We build RF matching networks for plasma process chambers and tune them by stepper motor.
We need a variable vacuum capacitor for the next series, to be mounted between two copper bars that are also its terminals.

1. Volume is 3,000 a year. The aim is a unit cost of 400 euros or less, tested.
2. Between its end stops it must cover 30 pF or less to 300 pF or more.
3. It works at 13.56 MHz with up to 5 kV peak and 70 A rms. Our incoming test is 8 kV peak.
4. The path over insulation in air between the terminals must be at least 35 mm.
5. Full range takes 10 to 20 turns of the shaft. Running torque stays under 0.2 N m.
6. Each end of travel has a stop that survives our motor stalling at 0.4 N m.
7. A setting holds with the motor off. The same shaft angle, reached from either direction, gives the same capacitance within 1 pF.
8. It fits within 90 mm diameter and 140 mm height, shaft included, weighs at most 1.6 kg and works in any position.
9. Each copper bar is flat, with six holes for M4 on a 57 mm circle. The screws reach 6 mm into the capacitor. The upper bar has a 40 mm opening for the drive.
10. Our flexible insulating clamp coupling takes a plain 12.7 mm shaft and grips 7 mm of it.
11. It stands in dry cabinet air without water cooling, and its body may reach 110 °C.
12. It must last 200,000 full strokes, with no upkeep of the vacuum.

**Design reasoning**

**What the numbers ask for**

Voltage sets the gap, capacitance sets the electrode area, and the turns set the thread. For polished copper in vacuum I allow 20 kV/mm, so the 8 kV test needs 0.4 mm of true gap at the worst place. Lifelong vacuum at 110 °C rules out rubber seals. At 13.56 MHz current keeps to a skin 0.018 mm deep in copper, so surfaces matter more than thickness.

**Cylinders that slide, not plates that turn**

Half-discs on a shaft cover their range in half a turn. Reaching 10 turns would take a 20:1 gear, and the rotation would still have to enter the vacuum. Concentric cylinders that slide into each other need only a short straight stroke, which a bellows can seal.

Eleven fixed and ten moving cylinders give 20 gaps. Walls and gaps are 0.6 mm. The mean gap radii run from 32.1 to 9.3 mm and add up to 414 mm, so each millimetre of overlap gives 0.00885 pF/mm × 2π × 414 / 0.6 = 38.4 pF. An overlap of 7.7 mm gives 296 pF. With rims and strays I estimate 340 pF, and 23 pF drawn out.

Sideways errors eat into the gap. Slide play moves the rims by up to 0.029 mm, three centring fits by 0.015 each, and the brazing fixture by 0.05: 0.12 in all. That leaves 0.48 mm, or 17 kV/mm at 8 kV. A 0.5 mm gap would leave 0.38 mm and 21 kV/mm.

**A wide bellows with the slide inside it**

A slim bellows of 30 mm mean diameter would cut the air load to about 72 N, but the slide could not stand inside. Moving its 36 mm guide above the plate brings the height to about 160 mm, against 140 allowed. I use a bellows of 55 mm outside and 40 mm inside, with the guide hanging in its air side.

The stroke is 9 mm over 12 folds. The bellows works from 39.5 to 48.5 mm, against 45 free. It is 316L with a 0.1 mm ply and a 0.025 mm copper coat. The current path along the folds is about 180 mm long and 149 mm wide, so copper has 1.2 mΩ and loses about 6 W at 70 A. Bare steel would lose over 40 W.

**Air as the return spring**

Air presses on a mean area of 1,770 mm² with 180 N. With the folds' estimated 3 N/mm, the moving electrode is pushed toward full overlap with 169 to 196 N. The moving parts weigh under 5 N, so one thread flank stays loaded in any position and no return spring is needed. I rate the drive at 300 N.

**Thread, slide and stops**

An M6 × 0.75 thread gives 9 / 0.75 = 12 turns. The standard 1 mm pitch would give only nine. The lead angle is 2.5°, well under a friction angle of about 8°, so settings hold. Thread torque at 196 N is 196 × 2.76 × tan 10.5° = 0.10 N m. A bought 7 × 17 × 6 thrust bearing takes the load into an aluminium cap. The bellows, stiff in torsion, keeps the nut from turning.

A stainless sleeve of 19.98 mm slides in a bronze bush of 20 mm bore. At full overlap 36 mm is guided, and 28.5 mm when drawn out.

At minimum capacitance the nut's flange meets three set screws in the cap. At maximum it lands on the bush. The shaft then lifts 0.2 mm until a circlip meets the cap's roof. With the nut out, a ledge in the guide catches the sleeve 0.5 mm past full overlap, while the rims are still 1.0 mm from the bases.

**An envelope that survives its own furnace**

Glass would soften at brazing heat, so the insulator is an alumina ring, 80 mm across and 40 mm high. Cooling from 780 °C, copper shrinks about 0.3 mm more than alumina at this radius. The collars between ceramic and end plates are therefore soft copper, with a wall of 1.2 to 1.5 mm that flares out to a butt seal.

Each end plate carries a 64 mm ring with blind M4 holes. The drill stops 1 mm above the plate, so no hole can leak.

Pumping each tube through its own pipe and pinching it off costs a station and a step per unit. To serve the cost aim I seal in the evacuated furnace instead. Corrugated filler washers leave openings for the gas until they melt.

**Making 3,000 a year**

- Collars are spun, then faced and bored. They differ only in length, so one former serves both.
- End plates are forged and turned; the upper one's guide bore, bush seat and cap thread are cut in one chucking.
- Electrodes are cold extruded, which suits straight walls on a thick base. Their rims are rounded to 0.2 mm and electropolished.
- The insulator is pressed, fired and ground on its ends, which asks for an even wall.
- Sleeve, bush, nut, cap and screw are turned from bar. Sleeve and bush are finished to size on their sliding faces.
- Bearing, circlip, set screws and braze fillers are bought.

**Two brazes, then the drive**

Moving electrode, bellows, top plate and sleeve are brazed first, at 870 °C. That filler melts from 824 °C, so it stays solid when the stacked tube is sealed at 800 °C. Only the air side is then silvered.

The bronze bush goes in after the furnace. The nut is screwed into the sleeve, the maximum is set against a meter, and two screws lock it. Bearing, screw and circlip are fitted to the cap. Cap and drive screw share a 0.75 mm pitch, so they screw in together and the cap's foot clamps the bush. The stop screws are set last, then the label goes on.

**Check against the brief**

1. Cost: not costed. Furnace sealing, the shared former and bought standard parts serve it. Parts, furnace time and testing must be priced before release.
2. Capacitance: to be tested; estimated 23 to 340 pF.
3. Voltage and current: to be tested. Worst gap 0.48 mm gives 17 kV/mm at 8 kV, before the rims' own rise. That rise must be worked out; if it takes the field past 20 kV/mm, gap or rim radius must grow. I aim to label it 25–330 pF, 10 kV test and 6 kV working; 10 kV means 21 kV/mm, slightly over my limit, so the gap must grow or that figure come down.
4. Path in air: met, 40 mm.
5. Turns: met, 12. Torque: met by calculation, 0.10 N m plus small bearing friction.
6. Stops: both present; stall strength to be tested. At 0.4 N m the thread pushes with about 780 N. The circlip groove's flank has only 3.2 mm², so it sees about 240 N/mm², near the yield of soft stainless. This is the drive's weakest point. The drive screw is therefore turned from aged 17-4PH steel, with a yield of at least 1,000 N/mm² or four times that stress. Before release the stop must pass a motor stall.
7. Holding: met, by the lead angle. Agreement within 1 pF: to be tested. If the sleeve crosses its play on reversal, with the other 0.095 mm at its worst, full overlap changes by over 3 pF; a closer fit or a steady side load must rule that out.
8. Size: met, 80.2 mm across with label and 124.2 mm high. Mass: met, 1.41 kg. Any position: met.
9. Bars: met, six M4 on 57 mm at each end, threaded 8 mm deep; the cap is 29 mm across.
10. Coupling: met, 12.7 mm diameter with 8.2 mm plain.
11. 110 °C: to be tested. The seals are all brazed; the oil is still to be chosen, for 125 °C or more. Bellows and moving electrode cool mostly through thin folds and a steel sleeve, so their temperature at 70 A has to be calculated first.
12. Life: to be tested. I estimate 300,000 strokes or more, limited by the bellows' copper skin. Thread wear over 2.4 million turns is not yet worked out and must be. The steel should take a small set on its first stroke. Vacuum upkeep: none, but a leaking unit can only be replaced.

design.py (build123d, millimetres) builds the pieces and their assembly, and ends with product, the parts list, where each made piece names the folder of its shop programs. Its other words: bodies: what moves as one, the first standing still; joins: how the copies of a body hold; joints: a tree, each at 0 in the pose drawn; holds_by: the pair that keeps a setting, or hand, or load; flexible: thin and springy; stops: copies that meet at the end of a range; couples: gears, screws, belts and cables; springs: their two ends; order: each copy with the way it comes from, and how far; show: about six seconds of the product at work; part_of: the larger machine; yearly: how many are made in a year; spec: the ratings, loads, sizes and flows of such a product; fills: oil, gas, sand, potting or vacuum in a vessel, not drawn.

FILE: design.py
"""Variable vacuum capacitor, 25 to 330 pF, 10 kV peak test, 6 kV peak working."""
from math import cos, radians, sin, tan

from build123d import *


EDGE, THREAD_LEAD = 0.3, 0.7  # broken edges, and the chamfer that starts a thread
BRAZE_PLAY, CENTRING_PLAY = 0.1, 0.03  # on the diameter of a brazed seat, and of one that centres an electrode
FILM = BRAZE_PLAY / 2  # filler in a butt joint

# Insulator
CERAMIC_D, CERAMIC_H = 80, 40
CERAMIC_BORE = 70

# Collars
COLLAR_D, UPPER_COLLAR_H, LOWER_COLLAR_H = 72, 19, 12
FLARE_H, FLARE_ANGLE, FLARE_R = 7, 14, 10
COLLAR_WALL, COLLAR_BORE = 1.5, 69.6
FLARE_SLOPE = tan(radians(FLARE_ANGLE))
FOOT_R = COLLAR_D / 2 + FLARE_H * FLARE_SLOPE
FOOT_INNER_R = FOOT_R - COLLAR_WALL / cos(radians(FLARE_ANGLE))

# End plates; each ring is mount and terminal, with six M4 on a 57 mm circle
RING_D, RING_BORE, RING_H, RING_FILLET = 64, 50, 11, 0.8
MOUNT_CIRCLE, MOUNT_N, MOUNT_THREAD, MOUNT_SINK = 57, 6, 4, 4.8
MOUNT_PITCH, MOUNT_DEPTH, MOUNT_DRILL_DEPTH = 0.7, 8, 10
LIP_D, LIP_H = 71.2, 1
PLATE_T = 4
PLATE_D = COLLAR_BORE - BRAZE_PLAY
GUIDE_D, GUIDE_BORE, GUIDE_L = 30, 23, 36
LEDGE_T, LEDGE_BORE = 2, 17  # stops the sleeve while there is no nut
CAP_THREAD, CAP_PITCH, SEAT_THREAD_L, SEAT_D, SEAT_DEPTH = 27, 0.75, 6.2, 26.2, 7.5  # for cap and bush
RECESS_D, RECESS_DEPTH, VENT_D = 16, 1.1, 2  # in the fixed electrode, which a pilot on the plate centres
PILOT_D, PILOT_H = RECESS_D - CENTRING_PLAY, RECESS_DEPTH - BRAZE_PLAY

# Electrodes: 20 vacuum gaps, 340 pF at full overlap and 23 pF drawn out, so both ratings lie inside the stops
FIXED_N, MOVING_N, FIXED_R = 11, 10, 33  # cylinders, and the outside of the largest
WALL, GAP, CYLINDER_H, RIM_R = 0.6, 0.6, 9.2, 0.2
FIXED_BASE_D, MOVING_BASE_D, BASE_T = 67, 65, 3
END_GAP, TRIM = 1.5, 0.5  # from rim to base at full overlap, and how much of it the ledge lets the trim take
FIXED_RADII = [FIXED_R - 2 * (WALL + GAP) * k for k in range(FIXED_N)]
MOVING_RADII = [r - WALL - GAP for r in FIXED_RADII[:MOVING_N]]

# Bellows: a full stroke swings the steel through 320 MPa, under twice its annealed yield of 240, so it stays elastic once it has settled
BELLOWS_D, BELLOWS_BORE, BELLOWS_FREE, BELLOWS_PLY, FOLDS = 55, 40, 45, 0.1, 12
CUFF_H, CUFF_LEAD = 2, 0.5
CUFF_SEAT_D = BELLOWS_BORE - BRAZE_PLAY
STROKE, LIFT = 9, 4  # LIFT: how far the electrode stands above full overlap

# Slide: a ground sleeve in an oiled bronze bush, which goes in after the furnace
BUSH_BORE, BUSH_FLANGE_D, BUSH_FLANGE_T = 20, 26, 2.5
BUSH_D, BUSH_L = GUIDE_BORE - CENTRING_PLAY, PLATE_T + GUIDE_L - LEDGE_T - EDGE
OIL_GROOVE_W, OIL_GROOVE_R = 3, 10.5
SLEEVE_D, SLEEVE_BORE, SOCKET_D = BUSH_BORE - 0.02, 11, 16
STEM_D = SOCKET_D - CENTRING_PLAY

# Nut: M12 x 1 outside, to trim the maximum; M6 x 0.75 inside
NUT_THREAD, NUT_PITCH, NUT_L, NUT_NECK_D, NUT_NECK_L = 12, 1, 15.5, 10.5, 2.5
FLANGE_D, FLANGE_T = 23.5, 3.5
SLEEVE_THREAD_L = NUT_L + 2
SET_THREAD, SET_PITCH = 2.5, 0.45  # lock and stop screws, ISO 4026
LOCK_CIRCLE, LOCK_N, LOCK_L = 16, 2, 5
SPANNER_HOLE = SET_THREAD - SET_PITCH  # between the lock screws, for a 2 mm pin spanner

# Cap
CAP_D, CAP_H, CAP_TOP_D, CAP_CONE_H, CAP_EDGE_R = 29, 31, 25, 4.5, 0.6
CAP_BORE, CAP_ROOF, CAP_HOLE = 24.4, 9, 7.3
CAP_CLEAR, CAP_NECK_D, CAP_NECK_L, CAP_LEAD = 0.2, 26, 1.2, 0.5  # the shoulder clears the plate, so that the foot clamps the bush
CAP_FOOT_H = SEAT_DEPTH - BUSH_FLANGE_T
STOP_CIRCLE, STOP_N, STOP_ANGLE = 21, 3, 35
STOP_L = 16

# Miniature thrust ball bearing F7-17M
BEARING_D = 17
BEARING_BORE, BEARING_H, WASHER_T, WASHER_PLAY, BALL_D, BALL_N = 7, 6, 1.9, 0.2, 2.8, 8
BALL_R = (BEARING_D + BEARING_BORE) / 4
POCKET_D = BEARING_D + 0.05

# Drive screw; the head takes a 1/2 inch clamp coupling
HEAD_D, HEAD_H, HEAD_CHAMFER = 12.7, 9, 0.5
SCREW_THREAD, SCREW_PITCH, SCREW_L = 6, 0.75, 45
JOURNAL_D, JOURNAL_L, SCREW_NECK_D, SCREW_NECK_L = BEARING_BORE, 11, 4.9, 2.5

# Circlip DIN 471 7 x 0.8, under the cap's roof
CLIP_T, CLIP_B, CLIP_LUG, CLIP_GAP, CLIP_HOLE = 0.8, 1.4, 3.1, 1.6, 1.2
CLIP_GROOVE_D, CLIP_GROOVE_W, CLIP_PLAY = 6.7, 0.9, 0.2
CLIP_SEAT = CAP_ROOF + CLIP_PLAY + CLIP_T  # from the head to the flank that it bears on

# Braze fillets and label
SEAL_D, SEAL_SKIN, SEAL_FILLET, SEAM_FILLET = 79.2, 0.1, 0.9, 0.7
LABEL_W, LABEL_H, LABEL_R, LABEL_T, LABEL_ANGLE = 33, 20, 2, 0.15, -3

# Heights
Z_LOWER_COLLAR = RING_H + LIP_H + FILM
Z_CERAMIC = Z_LOWER_COLLAR + LOWER_COLLAR_H + FILM
Z_UPPER_COLLAR = Z_CERAMIC + CERAMIC_H + FILM + UPPER_COLLAR_H
Z_TOP = Z_UPPER_COLLAR + FILM + LIP_H
Z_FIXED = RING_H + PLATE_T
Z_MOVING = Z_FIXED + 2 * BASE_T + CYLINDER_H + END_GAP + LIFT
Z_NUT = Z_TOP + LIFT
Z_STOP = Z_NUT + FLANGE_T + STROKE - LIFT
Z_HEAD = Z_TOP + CAP_H
BELLOWS_L = Z_TOP - PLATE_T - Z_MOVING
SLEEVE_L = Z_NUT + FLANGE_T - LOCK_L - Z_MOVING
STEM_L = BELLOWS_L - GUIDE_L + LEDGE_T + LIFT + TRIM


def disc(d, z0, z1, mode=Mode.ADD):
    """Adds a round boss to the part that is being built, or cuts a bore in it."""
    with Locations((0, 0, (z0 + z1) / 2)):
        Cylinder(d / 2, abs(z1 - z0), mode=mode)


def rims(part, z, *diameters):
    """The round edges of these diameters at height z."""
    circles = part.edges().filter_by(GeomType.CIRCLE).filter_by_position(Axis.Z, z - 0.01, z + 0.01)
    return [e for e in circles if any(abs(2 * e.radius - d) < 0.01 for d in diameters)]


def make_insulator():
    with BuildPart() as tube:
        disc(CERAMIC_D, 0, CERAMIC_H)
        disc(CERAMIC_BORE, 0, CERAMIC_H, Mode.SUBTRACT)
        chamfer(tube.edges().filter_by(GeomType.CIRCLE), EDGE)
    return tube.part


def collar(height):
    """The plate's end lies on z = 0; the flared edge is the butt seal on the ceramic."""
    knee = height - FLARE_H
    with BuildPart() as part:
        with BuildSketch(Plane.XZ) as wall:
            Polygon((COLLAR_BORE / 2, 0), (COLLAR_D / 2, 0), (COLLAR_D / 2, knee), (FOOT_R, height), (FOOT_INNER_R, height),
                    (COLLAR_BORE / 2, height - (FOOT_INNER_R - COLLAR_BORE / 2) / FLARE_SLOPE), align=None)
            fillet(wall.vertices().sort_by_distance((COLLAR_D / 2, knee))[0], FLARE_R)
        revolve(axis=Axis.Z)
        chamfer(rims(part, 0, COLLAR_BORE), EDGE)
    return part.part


def make_upper_collar():
    return collar(UPPER_COLLAR_H)


def make_lower_collar():
    return collar(LOWER_COLLAR_H)


def end_plate():
    """The mounting ring stands on z = 0; the plate below it plugs the collar."""
    with BuildPart() as plate:
        disc(RING_D, 0, RING_H)
        disc(RING_BORE, 0, RING_H, Mode.SUBTRACT)
        disc(LIP_D, -LIP_H, 0)
        disc(PLATE_D, -PLATE_T, -LIP_H)
        fillet(rims(plate, 0, RING_D, RING_BORE), RING_FILLET)
        chamfer(rims(plate, RING_H, RING_D, RING_BORE) + rims(plate, -PLATE_T, PLATE_D), EDGE)
        with Locations((0, 0, RING_H)), PolarLocations(MOUNT_CIRCLE / 2, MOUNT_N):
            CounterSinkHole(MOUNT_THREAD / 2, MOUNT_SINK / 2, MOUNT_DEPTH, 90)
            Hole((MOUNT_THREAD - MOUNT_PITCH) / 2, MOUNT_DRILL_DEPTH)
    return plate.part


def make_top_plate():
    end = -PLATE_T - GUIDE_L
    with BuildPart() as plate:
        add(end_plate())
        disc(CUFF_SEAT_D, -PLATE_T - CUFF_H, -PLATE_T)
        disc(GUIDE_D, end, -PLATE_T)
        disc(LEDGE_BORE, end, 0, Mode.SUBTRACT)
        disc(GUIDE_BORE, end + LEDGE_T, 0, Mode.SUBTRACT)
        disc(SEAT_D, -SEAT_DEPTH, 0, Mode.SUBTRACT)
        disc(CAP_THREAD, -SEAT_THREAD_L, 0, Mode.SUBTRACT)
        chamfer(rims(plate, end, GUIDE_D) + rims(plate, -SEAT_DEPTH, GUIDE_BORE), EDGE)
        chamfer(rims(plate, -PLATE_T - CUFF_H, CUFF_SEAT_D), CUFF_LEAD)
    return plate.part


def make_bottom_plate():
    with BuildPart() as plate:
        add(end_plate())
        disc(PILOT_D, -PLATE_T - PILOT_H, -PLATE_T)
        chamfer(rims(plate, -PLATE_T - PILOT_H, PILOT_D), EDGE)
    return plate.part


def electrode(base_d, radii):
    """The back of the base lies on z = 0; the cylinders have rounded rims against flashover."""
    with BuildPart() as part:
        disc(base_d, 0, BASE_T)
        with BuildSketch(Plane.XY.offset(BASE_T)):
            for r in radii:
                Circle(r)
                Circle(r - WALL, mode=Mode.SUBTRACT)
        extrude(amount=CYLINDER_H)
        fillet(part.edges().group_by(Axis.Z)[-1] + rims(part, BASE_T, base_d), RIM_R)
    return part.part


def make_fixed_electrode():
    with BuildPart() as part:
        add(electrode(FIXED_BASE_D, FIXED_RADII))
        disc(RECESS_D, 0, RECESS_DEPTH, Mode.SUBTRACT)
        chamfer(rims(part, 0, RECESS_D), EDGE)
        Hole(VENT_D / 2)  # no gas stays shut in over the pilot
    return part.part


def make_moving_electrode():
    with BuildPart() as part:
        add(electrode(MOVING_BASE_D, MOVING_RADII))
        disc(CUFF_SEAT_D, -CUFF_H, 0)
        disc(SOCKET_D, -CUFF_H, 0, Mode.SUBTRACT)
        chamfer(rims(part, -CUFF_H, CUFF_SEAT_D, SOCKET_D), CUFF_LEAD)
    return part.part


def make_bellows():
    with BuildPart() as bellows:
        disc(BELLOWS_D, 0, BELLOWS_L)
        disc(BELLOWS_BORE, 0, BELLOWS_L, Mode.SUBTRACT)
    return bellows.part


def make_sleeve():
    """The stem stands on z = 0; its shoulder meets the guide's ledge before the electrodes can touch."""
    with BuildPart() as sleeve:
        disc(STEM_D, 0, STEM_L)
        disc(SLEEVE_D, STEM_L, SLEEVE_L)
        disc(SLEEVE_BORE, 0, SLEEVE_L, Mode.SUBTRACT)
        disc(NUT_THREAD, SLEEVE_L - SLEEVE_THREAD_L, SLEEVE_L, Mode.SUBTRACT)
        chamfer(rims(sleeve, 0, STEM_D) + rims(sleeve, STEM_L, SLEEVE_D) + rims(sleeve, SLEEVE_L, SLEEVE_D), EDGE)
    return sleeve.part


def make_guide_bush():
    """The top, on z = 0, is the nut's stop at full overlap."""
    with BuildPart() as bush:
        disc(BUSH_D, -BUSH_L, 0)
        disc(BUSH_FLANGE_D, -SEAT_DEPTH, -CAP_FOOT_H)
        Hole(BUSH_BORE / 2)
        chamfer(rims(bush, -BUSH_L, BUSH_D, BUSH_BORE) + rims(bush, -SEAT_DEPTH, BUSH_FLANGE_D) + rims(bush, 0, BUSH_BORE), EDGE)
        with BuildSketch():  # spreads the oil, and lets the bellows breathe
            Rectangle(OIL_GROOVE_R, OIL_GROOVE_W, align=(Align.MIN, Align.CENTER))
        extrude(amount=-BUSH_L, mode=Mode.SUBTRACT)
    return bush.part


def make_nut():
    """The flange lies on z = 0 and meets both stops."""
    with BuildPart() as nut:
        disc(FLANGE_D, 0, FLANGE_T)
        disc(NUT_NECK_D, -NUT_NECK_L, 0)
        disc(NUT_THREAD, -NUT_L, -NUT_NECK_L)
        chamfer(rims(nut, -NUT_L, NUT_THREAD), THREAD_LEAD)
        chamfer(rims(nut, FLANGE_T, FLANGE_D), EDGE)
        Hole(SCREW_THREAD / 2)
        with PolarLocations(LOCK_CIRCLE / 2, LOCK_N):
            disc(SET_THREAD, 0, FLANGE_T, Mode.SUBTRACT)
        with PolarLocations(LOCK_CIRCLE / 2, LOCK_N, 180 / LOCK_N):
            disc(SPANNER_HOLE, 0, FLANGE_T, Mode.SUBTRACT)
    return nut.part


def make_cap():
    """The foot screws into the top plate, whose face is z = 0."""
    with BuildPart() as cap:
        disc(CAP_D, CAP_CLEAR, CAP_H - CAP_CONE_H)
        with Locations((0, 0, CAP_H - CAP_CONE_H / 2)):
            Cone(CAP_D / 2, CAP_TOP_D / 2, CAP_CONE_H)
        fillet(rims(cap, CAP_H, CAP_TOP_D), CAP_EDGE_R)
        disc(CAP_NECK_D, CAP_CLEAR - CAP_NECK_L, CAP_CLEAR)
        disc(CAP_THREAD, -CAP_FOOT_H, CAP_CLEAR - CAP_NECK_L)
        chamfer(rims(cap, -CAP_FOOT_H, CAP_THREAD), CAP_LEAD)
        disc(CAP_BORE, -CAP_FOOT_H, CAP_H - CAP_ROOF, Mode.SUBTRACT)
        disc(POCKET_D, CAP_H - BEARING_H, CAP_H, Mode.SUBTRACT)
        Hole(CAP_HOLE / 2)
        with PolarLocations(STOP_CIRCLE / 2, STOP_N, STOP_ANGLE):
            Hole(SET_THREAD / 2)
    return cap.part


def make_drive_screw():
    """The head bears on z = 0."""
    with BuildPart() as screw:
        disc(HEAD_D, 0, HEAD_H)
        disc(JOURNAL_D, CLIP_GROOVE_W - CLIP_SEAT, 0)
        disc(CLIP_GROOVE_D, -CLIP_SEAT, CLIP_GROOVE_W - CLIP_SEAT)
        disc(JOURNAL_D, -JOURNAL_L, -CLIP_SEAT)
        disc(SCREW_NECK_D, -JOURNAL_L - SCREW_NECK_L, -JOURNAL_L)
        disc(SCREW_THREAD, -SCREW_L, -JOURNAL_L - SCREW_NECK_L)
        chamfer(rims(screw, HEAD_H, HEAD_D), HEAD_CHAMFER)
        chamfer(rims(screw, 0, HEAD_D), EDGE)
        chamfer(rims(screw, -SCREW_L, SCREW_THREAD), THREAD_LEAD)
    return screw.part


def make_circlip():
    r = CLIP_GROOVE_D / 2
    with BuildPart() as clip:
        with BuildSketch():
            with Locations((0, 0.2 * CLIP_B)):
                Circle(r + 0.8 * CLIP_B)
            Rectangle(CLIP_GAP + 4 * CLIP_HOLE, r + CLIP_LUG, align=(Align.CENTER, Align.MAX))
            Circle(r + CLIP_LUG, mode=Mode.INTERSECT)
            Circle(r, mode=Mode.SUBTRACT)
            Rectangle(CLIP_GAP, CAP_BORE, align=(Align.CENTER, Align.MAX), mode=Mode.SUBTRACT)
            with Locations((0, -r - CLIP_LUG / 2)), GridLocations(CLIP_GAP + 2 * CLIP_HOLE, 0, 2, 1):
                Circle(CLIP_HOLE / 2, mode=Mode.SUBTRACT)
        extrude(amount=CLIP_T)
    return clip.part


def bearing_washer(bore, outside):
    with BuildPart() as washer:
        disc(outside, 0, WASHER_T)
        Hole(bore / 2)
        chamfer(rims(washer, 0, bore, outside), EDGE)
        with Locations((0, 0, BEARING_H / 2 + 0.02 * BALL_D)):
            Torus(BALL_R, 0.52 * BALL_D, mode=Mode.SUBTRACT)
    return washer.part


def make_housing_washer():
    return bearing_washer(BEARING_BORE + WASHER_PLAY, BEARING_D)


def make_shaft_washer():
    return bearing_washer(BEARING_BORE, BEARING_D - WASHER_PLAY)


def make_ball_cage():
    with BuildPart() as cage:
        Cylinder(BALL_R + 0.7 * BALL_D, 0.35 * BALL_D)
        Hole(BALL_R - 0.7 * BALL_D)
        with PolarLocations(BALL_R, BALL_N):
            Sphere(BALL_D / 2)
    return cage.part


def set_screw(length):
    """ISO 4026 M2.5, flat point, 1.3 mm key."""
    with BuildPart() as screw:
        disc(SET_THREAD, -length, 0)
        chamfer(rims(screw, -length, SET_THREAD), EDGE)
        with BuildSketch():
            RegularPolygon(1.3 / 2, 6, major_radius=False)
        extrude(amount=-1.5, mode=Mode.SUBTRACT)
    return screw.part


def melted(*section):
    """Braze filler as it lies in its joint after the furnace."""
    with BuildPart() as ring:
        with BuildSketch(Plane.XZ):
            Polygon(*section, align=None)
        revolve(axis=Axis.Z)
    return ring.part


def make_seal_braze():
    """A wavy washer between the collar's edge and the metallised ceramic; the furnace pumps the tube out through its waves until it melts."""
    lean, top = SEAL_FILLET * FLARE_SLOPE, FILM + SEAL_FILLET
    return melted((FOOT_INNER_R - SEAL_FILLET, 0), (SEAL_D / 2, 0), (SEAL_D / 2, SEAL_SKIN), (FOOT_R + SEAL_FILLET, SEAL_SKIN),
                  (FOOT_R - lean, top), (FOOT_R, FILM), (FOOT_INNER_R, FILM), (FOOT_INNER_R - lean, top))


def make_seam_braze():
    """A flat washer between the plate's lip and the collar's end; it fills the seat and leaves a fillet on each side."""
    plug, bore, end = PLATE_D / 2, COLLAR_BORE / 2, FILM + LIP_H - PLATE_T
    return melted((plug, end + EDGE), (plug - EDGE, end), (bore, end - EDGE), (bore, -EDGE), (bore + EDGE, 0),
                  (COLLAR_D / 2, 0), (LIP_D / 2, SEAM_FILLET), (LIP_D / 2, FILM), (plug, FILM))


def make_cuff_braze():
    """A foil washer under the bellows' end, drawn up between cuff and seat."""
    r = CUFF_SEAT_D / 2
    return melted((r, 0), (BELLOWS_BORE / 2, 0), (BELLOWS_BORE / 2, CUFF_H), (r - CUFF_LEAD, CUFF_H), (r, CUFF_H - CUFF_LEAD))


def make_stem_braze():
    """Wire that lies in the mouth of the socket."""
    r = SOCKET_D / 2
    return melted((STEM_D / 2, CUFF_H - CUFF_LEAD), (r, CUFF_H - CUFF_LEAD), (r + CUFF_LEAD, CUFF_H), (STEM_D / 2, CUFF_H + CUFF_LEAD))


def make_label():
    """Clear film wrapped on the ceramic, facing -y."""
    with BuildPart() as label:
        with BuildSketch(Plane.XZ):
            RectangleRounded(CERAMIC_D * sin(LABEL_W / CERAMIC_D), LABEL_H, LABEL_R)
        extrude(amount=CERAMIC_D)
        Cylinder(CERAMIC_D / 2 + LABEL_T, CERAMIC_H, mode=Mode.INTERSECT)
        Cylinder(CERAMIC_D / 2, CERAMIC_H, mode=Mode.SUBTRACT)
    return label.part


def upright(z):
    return Location((0, 0, z))


def inverted(z):
    return Location((0, 0, z), (180, 0, 0))


if __name__ == "__main__":
    seal_braze, seam_braze, cuff_braze = make_seal_braze(), make_seam_braze(), make_cuff_braze()
    lock_screw, stop_screw = set_screw(LOCK_L), set_screw(STOP_L)
    assembly = Compound(children=[
        inverted(RING_H) * make_bottom_plate(),  # Bottom plate-1
        upright(Z_LOWER_COLLAR) * make_lower_collar(),  # Lower collar-1
        upright(Z_FIXED) * make_fixed_electrode(),  # Fixed electrode-1
        upright(Z_CERAMIC) * make_insulator(),  # Insulator-1
        inverted(Z_UPPER_COLLAR) * make_upper_collar(),  # Upper collar-1
        upright(Z_TOP) * make_top_plate(),  # Top plate-1
        inverted(Z_LOWER_COLLAR) * seam_braze,  # Seam braze ring-1
        upright(Z_UPPER_COLLAR) * seam_braze,  # Seam braze ring-2
        inverted(Z_CERAMIC) * seal_braze,  # Seal braze ring-1
        upright(Z_CERAMIC + CERAMIC_H) * seal_braze,  # Seal braze ring-2
        inverted(Z_MOVING) * make_moving_electrode(),  # Moving electrode-1
        upright(Z_MOVING) * make_bellows(),  # Bellows-1
        upright(Z_MOVING) * make_sleeve(),  # Sleeve-1
        upright(Z_MOVING) * cuff_braze,  # Cuff braze ring-1
        inverted(Z_MOVING + BELLOWS_L) * cuff_braze,  # Cuff braze ring-2
        upright(Z_MOVING) * make_stem_braze(),  # Stem braze ring-1
        upright(Z_TOP) * make_guide_bush(),  # Guide bush-1
        upright(Z_NUT) * make_nut(),  # Nut-1
        *[upright(Z_NUT + FLANGE_T) * place * lock_screw for place in PolarLocations(LOCK_CIRCLE / 2, LOCK_N)],  # Lock screw
        upright(Z_TOP) * make_cap(),  # Cap-1
        *[upright(Z_STOP + STOP_L) * place * stop_screw for place in PolarLocations(STOP_CIRCLE / 2, STOP_N, STOP_ANGLE)],  # Stop screw
        upright(Z_HEAD - BEARING_H) * make_housing_washer(),  # Bearing housing washer-1
        upright(Z_HEAD - BEARING_H / 2) * make_ball_cage(),  # Bearing balls-1
        inverted(Z_HEAD) * make_shaft_washer(),  # Bearing shaft washer-1
        upright(Z_HEAD) * make_drive_screw(),  # Drive screw-1
        upright(Z_HEAD - CLIP_SEAT) * make_circlip(),  # Circlip-1
        upright(Z_CERAMIC + CERAMIC_H / 2) * Rot(0, 0, LABEL_ANGLE) * make_label(),  # Label-1
    ])

UP, DOWN = [0, 0, 1], [0, 0, -1]
DEGREES_PER_MM = 360 / SCREW_PITCH
COPPER = "copper OFHC"
BEARING = {"bought": "thrust ball bearing F7-17M, 7 x 17 x 6", "material": "bearing steel 100Cr6", "finish": "ground steel"}
STOP_SCREWS = [f"Stop screw-{k + 1}" for k in range(STOP_N)]
LOCK_SCREWS = [f"Lock screw-{k + 1}" for k in range(LOCK_N)]


def thread(male, d, pitch, z0, z1):
    return {"male": male, "d": d, "pitch": pitch, "from": [0, 0, z0], "to": [0, 0, z1]}


def put(*copies, way=UP, travel=60):
    return {"put": list(copies), "from": way, "travel": travel}


product = {
    "name": "Variable vacuum capacitor, 25-330 pF, 10/6 kV",
    "yearly": 3000,
    "part_of": "RF matching network",
    "pieces": {
        "Insulator": {"folder": "insulator", "material": "ceramic Al2O3", "finish": "white ceramic"},
        # Collars and plates are silvered after brazing, on the air side only; inside they are bare copper
        "Upper collar": {"folder": "upper_collar", "material": COPPER, "finish": "silver"},
        "Lower collar": {"folder": "lower_collar", "material": COPPER, "finish": "silver"},
        "Top plate": {"folder": "top_plate", "material": COPPER, "finish": "silver",
                      "threads": [thread(False, CAP_THREAD, CAP_PITCH, 0, -SEAT_THREAD_L)]},
        "Bottom plate": {"folder": "bottom_plate", "material": COPPER, "finish": "silver"},
        "Fixed electrode": {"folder": "fixed_electrode", "material": COPPER, "finish": "copper"},
        "Moving electrode": {"folder": "moving_electrode", "material": COPPER, "finish": "copper"},
        "Bellows": {"folder": "bellows", "material": "stainless steel 316L", "finish": "copper"},
        "Sleeve": {"folder": "sleeve", "material": "stainless steel 304L", "finish": "stainless",
                   "threads": [thread(False, NUT_THREAD, NUT_PITCH, SLEEVE_L, SLEEVE_L - SLEEVE_THREAD_L)]},
        "Guide bush": {"folder": "guide_bush", "material": "bronze CuSn12", "finish": "bronze"},
        "Nut": {"folder": "nut", "material": "bronze CuSn12", "finish": "bronze",
                "threads": [thread(True, NUT_THREAD, NUT_PITCH, -NUT_L, -NUT_NECK_L), thread(False, SCREW_THREAD, SCREW_PITCH, FLANGE_T, -NUT_L)]},
        "Cap": {"folder": "cap", "material": "aluminium 6061-T6", "finish": "#8a1a1e paint",
                "threads": [thread(True, CAP_THREAD, CAP_PITCH, -CAP_FOOT_H, CAP_CLEAR - CAP_NECK_L)]},
        # Turned from aged bar with a yield of at least 1000 MPa, for the circlip groove when the motor stalls
        "Drive screw": {"folder": "drive_screw", "material": "stainless steel 17-4PH", "finish": "stainless",
                        "threads": [thread(True, SCREW_THREAD, SCREW_PITCH, -SCREW_L, -JOURNAL_L - SCREW_NECK_L)]},
        "Label": {"folder": "label", "material": "polyester film", "finish": "clear"},
        "Bearing housing washer": {**BEARING, "grams": 2.5},
        "Bearing balls": {**BEARING, "grams": 1.3},
        "Bearing shaft washer": {**BEARING, "grams": 2.5},
        "Lock screw": {"bought": f"ISO4026 M{SET_THREAD}x{LOCK_L}"},
        "Stop screw": {"bought": f"ISO4026 M{SET_THREAD}x{STOP_L}"},
        "Circlip": {"bought": "shaft circlip DIN 471 7 x 0.8, groove 6.7 x 0.9", "material": "spring steel", "finish": "blackened spring steel", "grams": 0.2, "flexible": True},
        # First braze: Ag58 Cu32 Pd10, which melts from 824 to 852 C and so stays solid in the second
        "Cuff braze ring": {"bought": "braze foil washer, silver-copper-palladium, for a 40 mm cuff", "material": "silver", "finish": "nickel", "grams": 0.3},
        "Stem braze ring": {"bought": "braze ring of 0.6 mm wire, silver-copper-palladium, for a 16 mm stem", "material": "silver", "finish": "nickel", "grams": 0.15},
        # Second braze: Ag72 Cu28, which melts at 780 C
        "Seal braze ring": {"bought": "corrugated braze washer of 0.3 mm foil, silver-copper eutectic, for a 76 mm seam", "material": "silver", "finish": "nickel", "grams": 2.5},
        "Seam braze ring": {"bought": "braze washer of 0.4 mm foil, silver-copper eutectic, for a 71 mm seam", "material": "silver", "finish": "bronze", "grams": 1.1},
    },
    "bodies": {
        "envelope": ["Bottom plate-1"],
        "plunger": ["Moving electrode-1", "Cuff braze ring-1", "Stem braze ring-1", "Sleeve-1", "Nut-1", *LOCK_SCREWS],
        "shaft": ["Drive screw-1", "Circlip-1", "Bearing shaft washer-1", "Bearing balls-1"],
    },
    "joins": [
        ["Lower collar-1", "Bottom plate-1", "braze"], ["Fixed electrode-1", "Bottom plate-1", "braze"],
        ["Insulator-1", "Lower collar-1", "braze"], ["Upper collar-1", "Insulator-1", "braze"],
        ["Top plate-1", "Upper collar-1", "braze"], ["Bellows-1", "Top plate-1", "braze"],
        ["Cuff braze ring-1", "Moving electrode-1", "braze"], ["Sleeve-1", "Moving electrode-1", "braze"],
        *[["Cuff braze ring-2", copy, "braze"] for copy in ("Top plate-1", "Bellows-1")],
        *[["Stem braze ring-1", copy, "braze"] for copy in ("Moving electrode-1", "Sleeve-1")],
        *[["Seam braze ring-1", copy, "braze"] for copy in ("Bottom plate-1", "Lower collar-1")],
        *[["Seam braze ring-2", copy, "braze"] for copy in ("Top plate-1", "Upper collar-1")],
        *[["Seal braze ring-1", copy, "braze"] for copy in ("Lower collar-1", "Insulator-1")],
        *[["Seal braze ring-2", copy, "braze"] for copy in ("Upper collar-1", "Insulator-1")],
        ["Bearing shaft washer-1", "Drive screw-1", "press"], ["Circlip-1", "Drive screw-1", "snap"],
        ["Label-1", "Insulator-1", "glue"],
        *[[screw, "Cap-1", "glue"] for screw in STOP_SCREWS],  # thread lock; all three are run down onto the flange at the minimum
    ],
    "joints": [
        # The shaft is live and takes a flexible insulating coupling. Clockwise lowers the capacitance, down to the stop screws;
        # at the maximum the nut lands on the bush, and within half a turn the circlip meets the cap's roof and stops the shaft
        {"name": "tune", "type": "hinge", "on": "envelope", "moves": "shaft", "at": [0, 0, Z_HEAD], "axis": DOWN,
         "range": [-LIFT * DEGREES_PER_MM, (STROKE - LIFT) * DEGREES_PER_MM], "holds_by": ["Drive screw-1", "Nut-1"]},
        {"name": "stroke", "type": "slide", "on": "envelope", "moves": "plunger", "at": [0, 0, Z_TOP], "axis": UP, "range": [-LIFT, STROKE - LIFT]},
    ],
    "couples": [{"follows": "stroke", "drive": "tune", "ratio": 1 / DEGREES_PER_MM, "between": ["Nut-1", "Drive screw-1"]}],
    "stops": [
        {"joint": "stroke", "at": -LIFT, "between": ["Nut-1", "Guide bush-1"]},
        {"joint": "stroke", "at": STROKE - LIFT, "between": ["Nut-1", "Stop screw-1"]},
    ],
    "springs": [{"copy": "Bellows-1", "from": ["plunger", [0, 0, Z_MOVING]], "to": ["envelope", [0, 0, Z_MOVING + BELLOWS_L]]}],
    "fills": [{"in": "Insulator-1", "of": "vacuum", "litres": 0.14}],  # sealed in the furnace; nothing flows
    "order": [
        # First braze, at 870 C, with all joints in view: the electrode lies on a fixture that also carries the plate, and the sleeve stands in its socket
        {"group": "bellows unit", "steps": [
            {"put": ["Moving electrode-1"]}, put("Cuff braze ring-1"), put("Bellows-1"), put("Cuff braze ring-2"),
            put("Stem braze ring-1"), put("Top plate-1"), put("Sleeve-1"),
        ]},
        # Second braze, at 800 C, which seals the tube in the evacuated furnace; the electrode hangs on its bellows.
        # A fixture keeps the rings coaxial within 0.05, and a graphite dummy stands in for the bush
        {"group": "tube", "steps": [
            {"put": ["Bottom plate-1"]}, put("Seam braze ring-1"), put("Fixed electrode-1"), put("Lower collar-1"),
            put("Seal braze ring-1"), put("Insulator-1"), put("Seal braze ring-2"), put("Upper collar-1"),
            put("Seam braze ring-2"), put("@bellows unit", travel=70),
        ]},
        # In air the sleeve rests on the ledge while the tube is leak tested and silvered; slide, thread and bearing are then oiled
        {"put": ["@tube"]},
        put("Guide bush-1"), put("Nut-1"), put(*LOCK_SCREWS),
        {"group": "drive", "steps": [
            {"put": ["Cap-1"]}, put("Bearing housing washer-1", "Bearing balls-1", "Bearing shaft washer-1"), put("Drive screw-1"), put("Circlip-1", way=DOWN),
        ]},
        put("@drive"), put(*STOP_SCREWS),  # cap and screw have one pitch, and go in together
        put("Label-1", way=[0, -1, 0], travel=20),
    ],
    "show": [
        {"move": {"tune": (STROKE - LIFT) * DEGREES_PER_MM}, "seconds": 2},
        {"move": {"tune": -LIFT * DEGREES_PER_MM}, "seconds": 3},
        {"move": {"tune": 0}, "seconds": 1},
    ],
    "spec": {
        "size": [CERAMIC_D, CERAMIC_D, Z_HEAD + HEAD_H],
        "mates": [["Top plate-1", f"PCD {MOUNT_CIRCLE}"], ["Bottom plate-1", f"PCD {MOUNT_CIRCLE}"], ["Drive screw-1", f"shaft {HEAD_D}"]],
        "vacuum": ["Insulator-1", "Upper collar-1", "Lower collar-1", "Top plate-1", "Bottom plate-1", "Fixed electrode-1", "Moving electrode-1", "Bellows-1"],
        "mbar": 1e-6, "range_c": [0, 125], "grams": 1410, "picofarads": [25, 330], "kv_peak": {"test": 10, "working": 6},
        # 300 N is the drive's rating; the motor, of 0.4 N m, belongs to the matching network
        "work": [{"drive": "tune", "by": "motor", "out": "stroke", "travel": STROKE, "newtons": 300, "rated": 400}],
        "loads": [{"on": "Moving electrode-1", "newtons": 300, "way": DOWN}, {"joint": "tune", "newton_metres": 0.4}],
    },
}
